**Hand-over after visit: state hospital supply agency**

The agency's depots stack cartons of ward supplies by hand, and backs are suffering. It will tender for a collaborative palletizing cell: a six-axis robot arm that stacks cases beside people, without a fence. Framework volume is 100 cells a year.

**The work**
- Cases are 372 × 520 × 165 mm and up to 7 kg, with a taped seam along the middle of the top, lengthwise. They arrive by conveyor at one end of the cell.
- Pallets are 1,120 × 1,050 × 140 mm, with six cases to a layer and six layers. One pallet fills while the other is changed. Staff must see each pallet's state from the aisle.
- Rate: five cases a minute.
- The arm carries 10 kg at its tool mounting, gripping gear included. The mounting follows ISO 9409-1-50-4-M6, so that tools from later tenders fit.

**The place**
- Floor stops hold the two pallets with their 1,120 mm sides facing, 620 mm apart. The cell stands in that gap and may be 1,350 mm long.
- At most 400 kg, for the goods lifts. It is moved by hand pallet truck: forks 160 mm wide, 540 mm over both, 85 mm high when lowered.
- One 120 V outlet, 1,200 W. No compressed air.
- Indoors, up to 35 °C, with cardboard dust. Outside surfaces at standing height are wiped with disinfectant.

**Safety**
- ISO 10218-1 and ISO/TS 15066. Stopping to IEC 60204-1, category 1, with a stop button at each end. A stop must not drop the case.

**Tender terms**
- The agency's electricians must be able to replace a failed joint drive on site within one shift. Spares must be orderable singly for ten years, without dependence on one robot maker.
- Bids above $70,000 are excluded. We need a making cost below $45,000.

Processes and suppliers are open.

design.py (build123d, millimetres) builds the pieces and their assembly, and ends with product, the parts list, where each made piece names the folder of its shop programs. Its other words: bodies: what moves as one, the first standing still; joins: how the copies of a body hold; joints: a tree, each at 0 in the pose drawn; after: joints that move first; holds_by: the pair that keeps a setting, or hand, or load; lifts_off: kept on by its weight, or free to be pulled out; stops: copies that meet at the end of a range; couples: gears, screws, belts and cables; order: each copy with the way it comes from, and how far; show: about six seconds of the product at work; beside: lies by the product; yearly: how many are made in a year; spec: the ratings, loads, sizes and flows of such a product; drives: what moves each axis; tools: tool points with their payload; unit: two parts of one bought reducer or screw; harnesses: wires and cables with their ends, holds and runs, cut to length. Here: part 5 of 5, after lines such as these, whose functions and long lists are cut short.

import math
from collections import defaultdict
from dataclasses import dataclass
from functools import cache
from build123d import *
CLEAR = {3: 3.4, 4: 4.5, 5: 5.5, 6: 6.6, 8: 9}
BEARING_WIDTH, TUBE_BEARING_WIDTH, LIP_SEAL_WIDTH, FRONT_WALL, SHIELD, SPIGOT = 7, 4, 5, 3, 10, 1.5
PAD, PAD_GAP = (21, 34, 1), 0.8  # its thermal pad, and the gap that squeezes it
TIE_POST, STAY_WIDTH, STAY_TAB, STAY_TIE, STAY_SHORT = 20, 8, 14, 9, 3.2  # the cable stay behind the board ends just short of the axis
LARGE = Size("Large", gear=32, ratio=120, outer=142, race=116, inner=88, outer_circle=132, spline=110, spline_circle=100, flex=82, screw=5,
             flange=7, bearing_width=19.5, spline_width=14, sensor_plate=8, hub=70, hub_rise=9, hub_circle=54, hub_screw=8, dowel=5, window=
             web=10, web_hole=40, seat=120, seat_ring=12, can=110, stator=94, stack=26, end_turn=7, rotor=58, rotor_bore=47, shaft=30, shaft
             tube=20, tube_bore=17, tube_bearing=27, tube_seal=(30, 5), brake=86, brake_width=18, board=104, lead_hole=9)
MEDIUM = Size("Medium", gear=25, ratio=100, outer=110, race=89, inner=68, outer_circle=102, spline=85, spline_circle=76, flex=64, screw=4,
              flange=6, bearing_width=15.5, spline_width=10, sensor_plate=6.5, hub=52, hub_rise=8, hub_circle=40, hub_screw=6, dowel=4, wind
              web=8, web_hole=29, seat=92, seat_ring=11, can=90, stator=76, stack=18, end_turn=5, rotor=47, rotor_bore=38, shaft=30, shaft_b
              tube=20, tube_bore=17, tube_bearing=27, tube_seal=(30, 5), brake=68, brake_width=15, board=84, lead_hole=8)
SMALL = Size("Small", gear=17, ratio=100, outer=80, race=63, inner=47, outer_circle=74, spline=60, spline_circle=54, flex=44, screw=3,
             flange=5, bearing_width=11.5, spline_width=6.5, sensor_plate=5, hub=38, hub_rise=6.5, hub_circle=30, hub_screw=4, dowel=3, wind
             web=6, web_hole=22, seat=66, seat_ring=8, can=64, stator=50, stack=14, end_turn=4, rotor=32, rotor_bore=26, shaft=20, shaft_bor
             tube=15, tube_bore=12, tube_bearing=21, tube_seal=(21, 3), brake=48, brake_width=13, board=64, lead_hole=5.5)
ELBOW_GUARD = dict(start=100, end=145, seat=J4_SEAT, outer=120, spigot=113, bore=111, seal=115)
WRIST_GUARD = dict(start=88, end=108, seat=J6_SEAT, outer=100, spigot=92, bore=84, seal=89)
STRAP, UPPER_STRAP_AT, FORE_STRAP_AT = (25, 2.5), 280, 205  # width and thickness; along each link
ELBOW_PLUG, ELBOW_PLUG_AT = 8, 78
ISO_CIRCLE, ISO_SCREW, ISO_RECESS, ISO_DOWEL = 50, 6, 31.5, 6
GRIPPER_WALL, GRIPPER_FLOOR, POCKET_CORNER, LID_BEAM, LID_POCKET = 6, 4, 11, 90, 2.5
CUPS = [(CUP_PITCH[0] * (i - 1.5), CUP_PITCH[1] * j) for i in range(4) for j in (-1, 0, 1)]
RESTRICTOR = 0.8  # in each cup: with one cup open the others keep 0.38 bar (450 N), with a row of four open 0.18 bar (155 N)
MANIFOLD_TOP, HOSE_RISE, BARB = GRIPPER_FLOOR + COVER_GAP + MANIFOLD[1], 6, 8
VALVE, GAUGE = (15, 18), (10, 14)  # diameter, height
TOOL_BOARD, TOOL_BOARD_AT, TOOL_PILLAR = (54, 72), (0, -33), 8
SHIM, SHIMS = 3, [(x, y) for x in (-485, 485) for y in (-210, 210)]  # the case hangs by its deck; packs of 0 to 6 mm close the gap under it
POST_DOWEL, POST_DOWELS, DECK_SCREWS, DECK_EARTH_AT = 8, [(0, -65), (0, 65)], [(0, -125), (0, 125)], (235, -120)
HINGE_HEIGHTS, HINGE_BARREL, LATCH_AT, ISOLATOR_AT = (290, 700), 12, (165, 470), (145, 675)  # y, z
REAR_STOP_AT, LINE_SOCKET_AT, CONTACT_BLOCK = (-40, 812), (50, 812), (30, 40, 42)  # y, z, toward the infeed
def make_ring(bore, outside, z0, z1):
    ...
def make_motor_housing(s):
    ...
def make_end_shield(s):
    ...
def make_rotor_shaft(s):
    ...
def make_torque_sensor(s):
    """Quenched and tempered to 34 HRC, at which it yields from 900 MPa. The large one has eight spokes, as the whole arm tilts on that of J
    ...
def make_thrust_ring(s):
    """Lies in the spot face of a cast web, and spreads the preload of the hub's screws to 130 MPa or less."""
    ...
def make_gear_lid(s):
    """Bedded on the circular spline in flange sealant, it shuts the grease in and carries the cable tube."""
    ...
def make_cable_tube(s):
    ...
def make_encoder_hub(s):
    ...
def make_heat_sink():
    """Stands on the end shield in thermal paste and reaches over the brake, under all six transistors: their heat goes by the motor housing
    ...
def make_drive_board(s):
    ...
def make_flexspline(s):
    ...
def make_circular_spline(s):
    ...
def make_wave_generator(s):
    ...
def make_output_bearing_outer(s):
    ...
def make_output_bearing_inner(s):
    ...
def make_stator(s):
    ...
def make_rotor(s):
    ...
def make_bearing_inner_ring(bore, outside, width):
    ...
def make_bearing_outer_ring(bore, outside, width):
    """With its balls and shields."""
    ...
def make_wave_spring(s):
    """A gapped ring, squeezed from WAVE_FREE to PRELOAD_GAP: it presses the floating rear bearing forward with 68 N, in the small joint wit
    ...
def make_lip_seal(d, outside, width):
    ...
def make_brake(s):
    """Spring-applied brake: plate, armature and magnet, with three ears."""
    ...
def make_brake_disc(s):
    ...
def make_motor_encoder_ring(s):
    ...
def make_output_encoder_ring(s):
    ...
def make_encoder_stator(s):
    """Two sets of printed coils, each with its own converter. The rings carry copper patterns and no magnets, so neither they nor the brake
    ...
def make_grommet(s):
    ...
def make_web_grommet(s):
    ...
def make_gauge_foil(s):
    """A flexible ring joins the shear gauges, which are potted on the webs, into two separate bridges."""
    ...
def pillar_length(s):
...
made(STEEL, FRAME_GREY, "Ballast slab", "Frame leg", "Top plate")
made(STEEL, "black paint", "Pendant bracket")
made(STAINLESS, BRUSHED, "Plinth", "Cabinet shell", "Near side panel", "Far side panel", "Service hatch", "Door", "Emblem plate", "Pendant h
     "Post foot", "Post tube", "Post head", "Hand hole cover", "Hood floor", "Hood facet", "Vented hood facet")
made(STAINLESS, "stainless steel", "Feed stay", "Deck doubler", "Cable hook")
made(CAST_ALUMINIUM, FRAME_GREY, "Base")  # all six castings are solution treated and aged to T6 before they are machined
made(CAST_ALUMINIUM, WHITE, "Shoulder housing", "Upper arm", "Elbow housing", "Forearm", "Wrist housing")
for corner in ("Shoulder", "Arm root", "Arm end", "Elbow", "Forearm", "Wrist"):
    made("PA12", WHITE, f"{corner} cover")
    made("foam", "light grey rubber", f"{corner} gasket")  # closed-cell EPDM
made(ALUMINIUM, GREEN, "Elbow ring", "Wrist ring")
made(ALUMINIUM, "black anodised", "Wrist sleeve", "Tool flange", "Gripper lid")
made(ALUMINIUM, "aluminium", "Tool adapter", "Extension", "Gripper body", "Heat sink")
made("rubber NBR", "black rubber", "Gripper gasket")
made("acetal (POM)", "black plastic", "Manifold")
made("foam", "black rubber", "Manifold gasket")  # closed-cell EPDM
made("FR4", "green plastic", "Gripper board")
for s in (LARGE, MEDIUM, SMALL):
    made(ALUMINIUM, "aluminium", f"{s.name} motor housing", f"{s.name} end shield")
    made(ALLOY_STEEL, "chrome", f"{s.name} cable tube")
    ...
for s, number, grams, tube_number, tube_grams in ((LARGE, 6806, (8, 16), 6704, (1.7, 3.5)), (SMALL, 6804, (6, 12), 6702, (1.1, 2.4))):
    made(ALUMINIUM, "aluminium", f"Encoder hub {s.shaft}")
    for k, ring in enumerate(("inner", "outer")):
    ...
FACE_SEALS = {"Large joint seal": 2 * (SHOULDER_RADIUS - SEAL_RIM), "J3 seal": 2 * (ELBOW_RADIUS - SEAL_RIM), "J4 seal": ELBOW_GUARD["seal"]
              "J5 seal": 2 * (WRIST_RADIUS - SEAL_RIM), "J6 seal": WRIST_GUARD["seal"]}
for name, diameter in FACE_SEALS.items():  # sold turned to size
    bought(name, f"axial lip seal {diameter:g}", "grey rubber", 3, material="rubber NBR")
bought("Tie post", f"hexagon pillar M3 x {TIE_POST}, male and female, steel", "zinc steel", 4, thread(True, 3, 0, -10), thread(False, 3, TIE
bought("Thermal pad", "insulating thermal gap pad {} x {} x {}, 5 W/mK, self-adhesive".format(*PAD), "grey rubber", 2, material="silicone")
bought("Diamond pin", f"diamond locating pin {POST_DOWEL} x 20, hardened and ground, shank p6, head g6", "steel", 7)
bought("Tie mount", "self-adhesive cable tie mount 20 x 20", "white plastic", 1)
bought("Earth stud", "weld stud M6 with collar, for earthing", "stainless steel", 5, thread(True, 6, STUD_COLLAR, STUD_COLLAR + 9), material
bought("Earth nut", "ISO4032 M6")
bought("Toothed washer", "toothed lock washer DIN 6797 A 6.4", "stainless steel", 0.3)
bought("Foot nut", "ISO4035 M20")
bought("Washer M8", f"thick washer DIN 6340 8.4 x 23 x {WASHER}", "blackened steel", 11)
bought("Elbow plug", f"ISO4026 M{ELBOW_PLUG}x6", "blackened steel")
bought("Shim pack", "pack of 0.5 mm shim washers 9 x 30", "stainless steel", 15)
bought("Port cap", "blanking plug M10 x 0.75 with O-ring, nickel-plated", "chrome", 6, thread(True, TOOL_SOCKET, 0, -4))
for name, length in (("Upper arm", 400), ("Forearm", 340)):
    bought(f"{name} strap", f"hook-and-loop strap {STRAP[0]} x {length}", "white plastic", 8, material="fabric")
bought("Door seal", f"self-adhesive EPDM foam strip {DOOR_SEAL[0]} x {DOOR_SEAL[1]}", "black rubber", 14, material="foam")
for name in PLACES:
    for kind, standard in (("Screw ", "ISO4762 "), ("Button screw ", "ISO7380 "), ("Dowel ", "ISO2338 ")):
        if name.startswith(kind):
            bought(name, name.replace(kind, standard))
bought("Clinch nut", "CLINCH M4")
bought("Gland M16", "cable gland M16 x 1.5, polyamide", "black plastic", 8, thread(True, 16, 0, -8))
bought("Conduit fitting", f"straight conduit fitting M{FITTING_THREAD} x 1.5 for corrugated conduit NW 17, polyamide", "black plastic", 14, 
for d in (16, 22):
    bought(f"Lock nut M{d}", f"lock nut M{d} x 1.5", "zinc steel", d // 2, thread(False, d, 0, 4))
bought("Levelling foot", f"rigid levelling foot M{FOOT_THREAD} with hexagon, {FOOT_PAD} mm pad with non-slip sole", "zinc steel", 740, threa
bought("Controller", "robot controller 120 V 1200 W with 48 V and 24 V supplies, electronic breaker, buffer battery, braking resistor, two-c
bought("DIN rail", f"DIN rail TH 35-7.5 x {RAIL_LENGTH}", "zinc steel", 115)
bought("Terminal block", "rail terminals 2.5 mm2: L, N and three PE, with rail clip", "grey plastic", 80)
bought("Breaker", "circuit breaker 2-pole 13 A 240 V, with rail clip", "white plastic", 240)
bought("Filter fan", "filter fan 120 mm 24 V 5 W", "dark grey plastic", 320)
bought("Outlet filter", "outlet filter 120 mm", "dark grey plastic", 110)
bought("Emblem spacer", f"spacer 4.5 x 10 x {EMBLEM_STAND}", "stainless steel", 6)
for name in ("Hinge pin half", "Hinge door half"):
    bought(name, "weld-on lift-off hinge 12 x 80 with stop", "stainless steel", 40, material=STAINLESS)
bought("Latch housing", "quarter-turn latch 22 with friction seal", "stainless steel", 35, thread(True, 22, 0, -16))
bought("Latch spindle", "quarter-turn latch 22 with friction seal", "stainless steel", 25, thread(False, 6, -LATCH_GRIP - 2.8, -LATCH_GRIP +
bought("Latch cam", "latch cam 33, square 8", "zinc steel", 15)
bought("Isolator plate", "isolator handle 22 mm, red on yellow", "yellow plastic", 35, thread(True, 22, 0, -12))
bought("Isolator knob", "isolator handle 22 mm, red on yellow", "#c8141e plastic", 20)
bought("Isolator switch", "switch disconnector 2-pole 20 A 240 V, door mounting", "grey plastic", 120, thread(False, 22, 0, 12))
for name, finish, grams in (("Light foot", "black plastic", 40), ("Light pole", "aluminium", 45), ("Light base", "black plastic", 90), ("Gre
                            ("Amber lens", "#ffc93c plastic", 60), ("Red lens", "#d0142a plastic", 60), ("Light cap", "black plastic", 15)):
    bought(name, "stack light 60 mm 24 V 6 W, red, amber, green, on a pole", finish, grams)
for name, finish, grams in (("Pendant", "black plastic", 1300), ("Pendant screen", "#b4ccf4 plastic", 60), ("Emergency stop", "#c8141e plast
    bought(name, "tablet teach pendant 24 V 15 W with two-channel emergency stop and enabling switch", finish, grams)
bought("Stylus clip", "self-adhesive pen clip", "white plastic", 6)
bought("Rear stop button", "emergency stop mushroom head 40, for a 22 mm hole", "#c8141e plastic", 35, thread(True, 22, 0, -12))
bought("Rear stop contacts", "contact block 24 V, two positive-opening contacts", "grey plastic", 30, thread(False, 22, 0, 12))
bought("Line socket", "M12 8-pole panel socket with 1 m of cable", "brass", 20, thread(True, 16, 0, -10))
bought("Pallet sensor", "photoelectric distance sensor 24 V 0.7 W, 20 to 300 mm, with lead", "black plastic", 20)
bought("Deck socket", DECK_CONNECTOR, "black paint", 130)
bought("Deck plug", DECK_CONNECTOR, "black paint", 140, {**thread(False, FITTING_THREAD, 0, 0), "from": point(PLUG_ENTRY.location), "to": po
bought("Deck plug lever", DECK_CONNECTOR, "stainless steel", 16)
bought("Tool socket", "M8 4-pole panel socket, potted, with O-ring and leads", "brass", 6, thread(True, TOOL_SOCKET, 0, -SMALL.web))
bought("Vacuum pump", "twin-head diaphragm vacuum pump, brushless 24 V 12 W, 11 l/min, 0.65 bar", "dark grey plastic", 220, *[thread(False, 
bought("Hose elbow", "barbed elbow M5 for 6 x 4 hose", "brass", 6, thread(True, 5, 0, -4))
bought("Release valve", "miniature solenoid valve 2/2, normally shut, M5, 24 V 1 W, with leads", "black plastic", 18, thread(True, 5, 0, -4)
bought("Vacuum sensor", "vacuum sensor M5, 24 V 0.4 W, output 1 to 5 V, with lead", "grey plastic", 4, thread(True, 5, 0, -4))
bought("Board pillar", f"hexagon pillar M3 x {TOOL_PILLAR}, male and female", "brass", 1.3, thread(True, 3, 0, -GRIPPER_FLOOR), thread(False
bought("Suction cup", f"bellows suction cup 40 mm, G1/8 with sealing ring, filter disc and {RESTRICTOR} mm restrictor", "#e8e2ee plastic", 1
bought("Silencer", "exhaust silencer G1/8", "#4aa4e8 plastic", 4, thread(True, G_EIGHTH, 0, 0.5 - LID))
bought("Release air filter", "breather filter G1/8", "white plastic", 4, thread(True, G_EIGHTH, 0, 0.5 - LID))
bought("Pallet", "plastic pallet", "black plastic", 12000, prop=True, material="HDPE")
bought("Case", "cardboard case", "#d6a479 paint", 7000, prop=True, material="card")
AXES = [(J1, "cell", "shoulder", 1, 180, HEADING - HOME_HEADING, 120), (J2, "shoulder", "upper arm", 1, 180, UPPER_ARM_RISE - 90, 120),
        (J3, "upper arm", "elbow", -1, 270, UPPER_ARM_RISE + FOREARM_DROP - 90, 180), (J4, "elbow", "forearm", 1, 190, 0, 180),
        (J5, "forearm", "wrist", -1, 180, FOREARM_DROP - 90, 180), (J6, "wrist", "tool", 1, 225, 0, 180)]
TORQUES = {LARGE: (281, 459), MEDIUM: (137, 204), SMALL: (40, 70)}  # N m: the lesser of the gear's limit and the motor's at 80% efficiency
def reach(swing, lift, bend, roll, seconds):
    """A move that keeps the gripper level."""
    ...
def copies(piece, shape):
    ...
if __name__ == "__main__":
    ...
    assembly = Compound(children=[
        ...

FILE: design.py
        *copies("Conduit fitting", make_conduit_fitting()),  # Conduit fitting
        *copies("Hand hole cover", make_hand_hole_cover()),  # Hand hole cover
        *copies("Deck socket", make_deck_socket()),  # Deck socket
        *copies("Deck plug", make_deck_plug()),  # Deck plug
        *copies("Screw M8x30", make_cap_screw(8, 30)),  # Screw M8x30
        *copies("Service hatch", make_service_hatch()),  # Service hatch
        *copies("Pallet sensor", make_pallet_sensor()),  # Pallet sensor
        *copies("Screw M3x16", make_cap_screw(3, 16)),  # Screw M3x16
        *copies("Dowel 8x20", make_dowel(POST_DOWEL, 20)),  # Dowel 8x20
        *copies("Diamond pin", make_diamond_pin(POST_DOWEL, 20)),  # Diamond pin
        *copies("Shim pack", make_ring(CLEAR[8], 30, 0, SHIM)),  # Shim pack
        *copies("Washer M8", make_ring(8.4, 23, 0, WASHER)),  # Washer M8
        *copies("Button screw M6x16", make_button_screw(6, 16)),  # Button screw M6x16
        *copies("Line socket", make_line_socket()),  # Line socket
        *copies("Rear stop button", make_rear_stop()),  # Rear stop button
        *copies("Rear stop contacts", make_switch_block(*CONTACT_BLOCK)),  # Rear stop contacts
        *copies("Cable hook", make_cable_hook()),  # Cable hook
        *copies("Stylus clip", make_stylus_clip()),  # Stylus clip
        *copies("Deck plug lever", make_plug_lever()),  # Deck plug lever
        *copies("Hood floor", make_hood_floor()),  # Hood floor
        *copies("Base", make_base()),  # Base
        *copies("Screw M8x25", make_cap_screw(8, 25)),  # Screw M8x25
        *copies("Large motor housing", make_motor_housing(LARGE)),  # Large motor housing
        *copies("Large end shield", make_end_shield(LARGE)),  # Large end shield
        *copies("Large rotor shaft", make_rotor_shaft(LARGE)),  # Large rotor shaft
        *copies("Large torque sensor", make_torque_sensor(LARGE)),  # Large torque sensor
        *copies("Large stator", make_stator(LARGE)),  # Large stator
        *copies("Large rotor", make_rotor(LARGE)),  # Large rotor
        *copies("Large gauge foil", make_gauge_foil(LARGE)),  # Large gauge foil
        *copies("Bearing 30 inner ring", make_bearing_inner_ring(LARGE.shaft, LARGE.ball_bearing, BEARING_WIDTH)),  # Bearing 30 inner ring
        *copies("Tube bearing 20 inner ring", make_bearing_inner_ring(LARGE.tube, LARGE.tube_bearing, TUBE_BEARING_WIDTH)),  # Tube bearing 20 inner ring
        *copies("Bearing 30 outer ring", make_bearing_outer_ring(LARGE.shaft, LARGE.ball_bearing, BEARING_WIDTH)),  # Bearing 30 outer ring
        *copies("Tube bearing 20 outer ring", make_bearing_outer_ring(LARGE.tube, LARGE.tube_bearing, TUBE_BEARING_WIDTH)),  # Tube bearing 20 outer ring
        *copies("Lip seal 30", make_lip_seal(LARGE.shaft, LARGE.shaft + 10, LIP_SEAL_WIDTH)),  # Lip seal 30

        *copies("Tube seal 20", make_lip_seal(LARGE.tube, *LARGE.tube_seal)),  # Tube seal 20
        *copies("Encoder hub 30", make_encoder_hub(LARGE)),  # Encoder hub 30
        *copies("Large flexspline", make_flexspline(LARGE)),  # Large flexspline
        *copies("Large wave generator", make_wave_generator(LARGE)),  # Large wave generator
        *copies("Large brake", make_brake(LARGE)),  # Large brake
        *copies("Large circular spline", make_circular_spline(LARGE)),  # Large circular spline
        *copies("Large output bearing outer ring", make_output_bearing_outer(LARGE)),  # Large output bearing outer ring
        *copies("Large output bearing inner ring", make_output_bearing_inner(LARGE)),  # Large output bearing inner ring
        *copies("Large cable tube", make_cable_tube(LARGE)),  # Large cable tube
        *copies("Large gear lid", make_gear_lid(LARGE)),  # Large gear lid
        *copies("Large encoder stator", make_encoder_stator(LARGE)),  # Large encoder stator
        *copies("Large drive board", make_drive_board(LARGE)),  # Large drive board
        *copies("Heat sink", make_heat_sink()),  # Heat sink
        *copies("Thermal pad", make_block(*PAD, corner=1)),  # Thermal pad
        *copies("Tie post", make_pillar(TIE_POST, 10)),  # Tie post
        *copies("Large cable stay", make_cable_stay(LARGE)),  # Large cable stay
        *copies("Button screw M3x6", make_button_screw(3, 6)),  # Button screw M3x6
        *copies("Button screw M3x10", make_button_screw(3, 10)),  # Button screw M3x10
        *copies("Large thrust ring", make_thrust_ring(LARGE)),  # Large thrust ring
        *copies("Wave spring 42", make_wave_spring(LARGE)),  # Wave spring 42
        *copies("Dowel 5x20", make_dowel(5, 20)),  # Dowel 5x20
        *copies("Screw M3x12", make_cap_screw(3, 12)),  # Screw M3x12
        *copies("Screw M5x30", make_cap_screw(5, 30)),  # Screw M5x30
        *copies("Screw M5x35", make_cap_screw(5, 35)),  # Screw M5x35
        *copies("Large brake disc", make_brake_disc(LARGE)),  # Large brake disc
        *copies("Large pillar", make_pillar(pillar_length(LARGE), 9)),  # Large pillar
        *copies("Large motor encoder ring", make_motor_encoder_ring(LARGE)),  # Large motor encoder ring
        *copies("Large output encoder ring", make_output_encoder_ring(LARGE)),  # Large output encoder ring
        *copies("Large grommet", make_grommet(LARGE)),  # Large grommet
        *copies("Screw M5x40", make_cap_screw(5, 40)),  # Screw M5x40
        *copies("Feed stay", make_feed_stay()),  # Feed stay
        *copies("Medium motor housing", make_motor_housing(MEDIUM)),  # Medium motor housing
        *copies("Medium end shield", make_end_shield(MEDIUM)),  # Medium end shield
        *copies("Medium rotor shaft", make_rotor_shaft(MEDIUM)),  # Medium rotor shaft
        *copies("Medium torque sensor", make_torque_sensor(MEDIUM)),  # Medium torque sensor
        *copies("Medium stator", make_stator(MEDIUM)),  # Medium stator
        *copies("Medium rotor", make_rotor(MEDIUM)),  # Medium rotor
        *copies("Medium gauge foil", make_gauge_foil(MEDIUM)),  # Medium gauge foil
        *copies("Medium flexspline", make_flexspline(MEDIUM)),  # Medium flexspline
        *copies("Medium wave generator", make_wave_generator(MEDIUM)),  # Medium wave generator
        *copies("Medium brake", make_brake(MEDIUM)),  # Medium brake
        *copies("Medium circular spline", make_circular_spline(MEDIUM)),  # Medium circular spline
        *copies("Medium output bearing outer ring", make_output_bearing_outer(MEDIUM)),  # Medium output bearing outer ring
        *copies("Medium output bearing inner ring", make_output_bearing_inner(MEDIUM)),  # Medium output bearing inner ring
        *copies("Medium cable tube", make_cable_tube(MEDIUM)),  # Medium cable tube
        *copies("Medium gear lid", make_gear_lid(MEDIUM)),  # Medium gear lid
        *copies("Medium encoder stator", make_encoder_stator(MEDIUM)),  # Medium encoder stator
        *copies("Medium drive board", make_drive_board(MEDIUM)),  # Medium drive board
        *copies("Medium cable stay", make_cable_stay(MEDIUM)),  # Medium cable stay
        *copies("Medium thrust ring", make_thrust_ring(MEDIUM)),  # Medium thrust ring
        *copies("Dowel 4x16", make_dowel(4, 16)),  # Dowel 4x16
        *copies("Screw M4x25", make_cap_screw(4, 25)),  # Screw M4x25
        *copies("Medium brake disc", make_brake_disc(MEDIUM)),  # Medium brake disc
        *copies("Medium pillar", make_pillar(pillar_length(MEDIUM), 9)),  # Medium pillar
        *copies("Medium motor encoder ring", make_motor_encoder_ring(MEDIUM)),  # Medium motor encoder ring
        *copies("Medium output encoder ring", make_output_encoder_ring(MEDIUM)),  # Medium output encoder ring
        *copies("Medium grommet", make_grommet(MEDIUM)),  # Medium grommet
        *copies("Screw M4x35", make_cap_screw(4, 35)),  # Screw M4x35
        *copies("Small motor housing", make_motor_housing(SMALL)),  # Small motor housing
        *copies("Small end shield", make_end_shield(SMALL)),  # Small end shield
        *copies("Small rotor shaft", make_rotor_shaft(SMALL)),  # Small rotor shaft
        *copies("Small torque sensor", make_torque_sensor(SMALL)),  # Small torque sensor
        *copies("Small stator", make_stator(SMALL)),  # Small stator
        *copies("Small rotor", make_rotor(SMALL)),  # Small rotor
        *copies("Small gauge foil", make_gauge_foil(SMALL)),  # Small gauge foil
        *copies("Bearing 20 inner ring", make_bearing_inner_ring(SMALL.shaft, SMALL.ball_bearing, BEARING_WIDTH)),  # Bearing 20 inner ring
        *copies("Tube bearing 15 inner ring", make_bearing_inner_ring(SMALL.tube, SMALL.tube_bearing, TUBE_BEARING_WIDTH)),  # Tube bearing 15 inner ring
        *copies("Bearing 20 outer ring", make_bearing_outer_ring(SMALL.shaft, SMALL.ball_bearing, BEARING_WIDTH)),  # Bearing 20 outer ring
        *copies("Tube bearing 15 outer ring", make_bearing_outer_ring(SMALL.tube, SMALL.tube_bearing, TUBE_BEARING_WIDTH)),  # Tube bearing 15 outer ring
        *copies("Lip seal 20", make_lip_seal(SMALL.shaft, SMALL.shaft + 10, LIP_SEAL_WIDTH)),  # Lip seal 20
        *copies("Tube seal 15", make_lip_seal(SMALL.tube, *SMALL.tube_seal)),  # Tube seal 15
        *copies("Encoder hub 20", make_encoder_hub(SMALL)),  # Encoder hub 20
        *copies("Small flexspline", make_flexspline(SMALL)),  # Small flexspline
        *copies("Small wave generator", make_wave_generator(SMALL)),  # Small wave generator
        *copies("Small brake", make_brake(SMALL)),  # Small brake
        *copies("Small circular spline", make_circular_spline(SMALL)),  # Small circular spline
        *copies("Small output bearing outer ring", make_output_bearing_outer(SMALL)),  # Small output bearing outer ring
        *copies("Small output bearing inner ring", make_output_bearing_inner(SMALL)),  # Small output bearing inner ring
        *copies("Small cable tube", make_cable_tube(SMALL)),  # Small cable tube
        *copies("Small gear lid", make_gear_lid(SMALL)),  # Small gear lid
        *copies("Small encoder stator", make_encoder_stator(SMALL)),  # Small encoder stator
        *copies("Small drive board", make_drive_board(SMALL)),  # Small drive board
        *copies("Small cable stay", make_cable_stay(SMALL)),  # Small cable stay
        *copies("Small thrust ring", make_thrust_ring(SMALL)),  # Small thrust ring
        *copies("Wave spring 32", make_wave_spring(SMALL)),  # Wave spring 32
        *copies("Dowel 3x12", make_dowel(3, 12)),  # Dowel 3x12
        *copies("Screw M3x20", make_cap_screw(3, 20)),  # Screw M3x20
        *copies("Small brake disc", make_brake_disc(SMALL)),  # Small brake disc
        *copies("Small pillar", make_pillar(pillar_length(SMALL), 9)),  # Small pillar
        *copies("Small motor encoder ring", make_motor_encoder_ring(SMALL)),  # Small motor encoder ring
        *copies("Small output encoder ring", make_output_encoder_ring(SMALL)),  # Small output encoder ring
        *copies("Small grommet", make_grommet(SMALL)),  # Small grommet
        *copies("Screw M3x30", make_cap_screw(3, 30)),  # Screw M3x30
        *copies("Shoulder housing", make_link(SHOULDER)),  # Shoulder housing
        *copies("Upper arm", make_link(UPPER)),  # Upper arm
        *copies("Elbow housing", make_link(ELBOW)),  # Elbow housing
        *copies("Forearm", make_link(FORE)),  # Forearm
        *copies("Wrist housing", make_link(WRIST)),  # Wrist housing
        *copies("Wrist sleeve", make_wrist_sleeve()),  # Wrist sleeve
        *copies("Port cap", make_port_cap()),  # Port cap
        *copies("Elbow plug", make_set_screw(ELBOW_PLUG, 6)),  # Elbow plug
        *copies("Upper arm strap", make_strap(UPPER, UPPER_STRAP_AT)),  # Upper arm strap
        *copies("Forearm strap", make_strap(FORE, FORE_STRAP_AT)),  # Forearm strap
        *copies("Vented hood facet", make_hood_facet(vented=True)),  # Vented hood facet
        *copies("Hood facet", make_hood_facet(vented=False)),  # Hood facet
        *copies("Elbow ring", make_guard(ELBOW_GUARD)),  # Elbow ring
        *copies("J3 seal", make_face_seal(FACE_SEALS["J3 seal"])),  # J3 seal
        *copies("J4 seal", make_face_seal(FACE_SEALS["J4 seal"])),  # J4 seal
        *copies("Wrist ring", make_guard(WRIST_GUARD)),  # Wrist ring
        *copies("J5 seal", make_face_seal(FACE_SEALS["J5 seal"])),  # J5 seal
        *copies("J6 seal", make_face_seal(FACE_SEALS["J6 seal"])),  # J6 seal
        *copies("Tool socket", make_tool_socket()),  # Tool socket
        *copies("Tool flange", make_tool_flange()),  # Tool flange
        *copies("Large joint seal", make_face_seal(FACE_SEALS["Large joint seal"])),  # Large joint seal
        *copies("Large web grommet", make_web_grommet(LARGE)),  # Large web grommet
        *copies("Medium web grommet", make_web_grommet(MEDIUM)),  # Medium web grommet
        *copies("Screw M6x20", make_cap_screw(6, 20)),  # Screw M6x20
        *copies("Small web grommet", make_web_grommet(SMALL)),  # Small web grommet
        *copies("Screw M4x12", make_cap_screw(4, 12)),  # Screw M4x12
        *copies("Screw M4x16", make_cap_screw(4, 16)),  # Screw M4x16
        *copies("Tool adapter", make_tool_adapter()),  # Tool adapter
        *copies("Gripper lid", make_gripper_lid()),  # Gripper lid
        *copies("Gripper body", make_gripper_body()),  # Gripper body
        *copies("Vacuum pump", make_vacuum_pump()),  # Vacuum pump
        *copies("Manifold gasket", make_manifold_gasket()),  # Manifold gasket
        *copies("Manifold", make_manifold()),  # Manifold
        *copies("Button screw M3x14", make_button_screw(3, 14)),  # Button screw M3x14
        *copies("Hose elbow", make_hose_elbow()),  # Hose elbow
        *copies("Release valve", make_port_unit(*VALVE)),  # Release valve
        *copies("Vacuum sensor", make_port_unit(*GAUGE)),  # Vacuum sensor
        *copies("Board pillar", make_pillar(TOOL_PILLAR, GRIPPER_FLOOR)),  # Board pillar
        *copies("Gripper board", make_gripper_board()),  # Gripper board
        *copies("Silencer", make_breather(18, 22)),  # Silencer
        *copies("Release air filter", make_breather(22, 5)),  # Release air filter
        *copies("Gripper gasket", make_gripper_gasket()),  # Gripper gasket
        *copies("Button screw M3x12", make_button_screw(3, 12)),  # Button screw M3x12
        *copies("Suction cup", make_suction_cup()),  # Suction cup
        *copies("Dowel 6x12", make_dowel(6, 12)),  # Dowel 6x12
        *copies("Screw M6x16", make_cap_screw(6, 16)),  # Screw M6x16
        *copies("Extension", make_extension()),  # Extension
        *copies("Screw M5x12", make_cap_screw(5, 12)),  # Screw M5x12
        *copies("Shoulder gasket", make_cover_gasket(SHOULDER)),  # Shoulder gasket
        *copies("Shoulder cover", make_cover(SHOULDER)),  # Shoulder cover
        *copies("Arm root gasket", make_cover_gasket(UPPER)),  # Arm root gasket
        *copies("Arm root cover", make_cover(UPPER)),  # Arm root cover
        *copies("Arm end gasket", make_cover_gasket(UPPER, 1)),  # Arm end gasket
        *copies("Arm end cover", make_cover(UPPER, 1)),  # Arm end cover
        *copies("Elbow gasket", make_cover_gasket(ELBOW)),  # Elbow gasket
        *copies("Elbow cover", make_cover(ELBOW)),  # Elbow cover
        *copies("Forearm gasket", make_cover_gasket(FORE)),  # Forearm gasket
        *copies("Forearm cover", make_cover(FORE)),  # Forearm cover
        *copies("Wrist gasket", make_cover_gasket(WRIST)),  # Wrist gasket
        *copies("Wrist cover", make_cover(WRIST)),  # Wrist cover
        *copies("Pallet", make_pallet()),  # Pallet
        *copies("Case", make_case()),  # Case
    ])

product = {
    "name": "Collaborative palletizing cell",
    "yearly": 100,
    "pieces": PIECES,
    "bodies": dict(BODIES),
    "joins": JOINS,
    "joints": [{"name": j.name, "type": "hinge", "on": on, "moves": moves, "at": point(j.at), "axis": list(j.front * sense), "range": [-half - drawn, half - drawn]}
               for j, on, moves, sense, half, drawn, _ in AXES]
              + [{"name": j.spun, "type": "hinge", "on": j.host, "moves": j.spun, "at": point(j.at), "axis": list(j.front)} for j in ARM]
              + [{"name": "door", "type": "hinge", "on": "cell", "moves": "door", "at": [*HINGE_AXIS, HINGE_HEIGHTS[0]], "axis": [0, 0, -1], "range": [0, DOOR_SWING],
                  "after": {"latch": 90}, "lifts_off": True, "holds_by": "hand"},
                 {"name": "latch", "type": "hinge", "on": "door", "moves": "latch", "at": point(AT_LATCH), "axis": [1, 0, 0], "range": [0, 90], "holds_by": latch}],
    "stops": [{"joint": "door", "at": DOOR_SWING, "between": [hinge_leaves[0], hinge_pins[0]]}],
    "couples": [{"follows": j.spun, "drive": j.name, "ratio": j.size.ratio + 1, "between": [j.cam, j.spline], "unit": True} for j in ARM],
    "drives": [{"joint": j.name, "by": [j.stator, j.rotor], "rated": TORQUES[j.size][0], "peak": TORQUES[j.size][1], "speed": speed, "brake": True} for j, *_, speed in AXES],
    "tools": [{"on": tool_flange, "at": list(FLANGE_POINT), "payload_kg": 10}],  # the gripper is 3 kg of these, not a load on top of them
    "harnesses": HARNESSES,
    "order": ORDER,
    "beside": [pallet, *layers[0], *layers[1]],
    "show": [reach(0, 35, 20, 0, 1), reach(-80, 52, 22, 100, 1.2), reach(-80, 44, 20, 100, 0.5),
             {"move": {"J1": -40, "J2": 55, "J3": 22, "J4": 25, "J5": -30, "J6": -20}, "seconds": 1},
             reach(38.5, 18, -10, -141.5, 1.2), reach(38.5, 1, -17, -141.5, 0.6), reach(20, 35, 48, -70, 1), reach(0, 0, 0, 0, 0.8)],
    "spec": {"grams": 330000,  # an estimate: the 40 kg arm, 3 kg of gripper and a ballasted cabinet
             "volts": 120, "watts": 1200, "mates": [[tool_flange, f"PCD {ISO_CIRCLE}"]],
             "loads": [{"on": pendant, "newtons": 200, "way": list(-facing), "at": point(AT_PENDANT, *STOP_AT, PENDANT_HEAD[2])}],  # a blow on the stop button
             "flows": [{"of": "air", "bar": 0.6, "in": point(AT_TRAY, *CUPS[0], -7), "out": point(AT_ELBOWS[0], BARB, 0, HOSE_RISE),
                        "bore": RESTRICTOR}]},  # from a cup to a pump's hose; the 0.6 bar are a vacuum
}
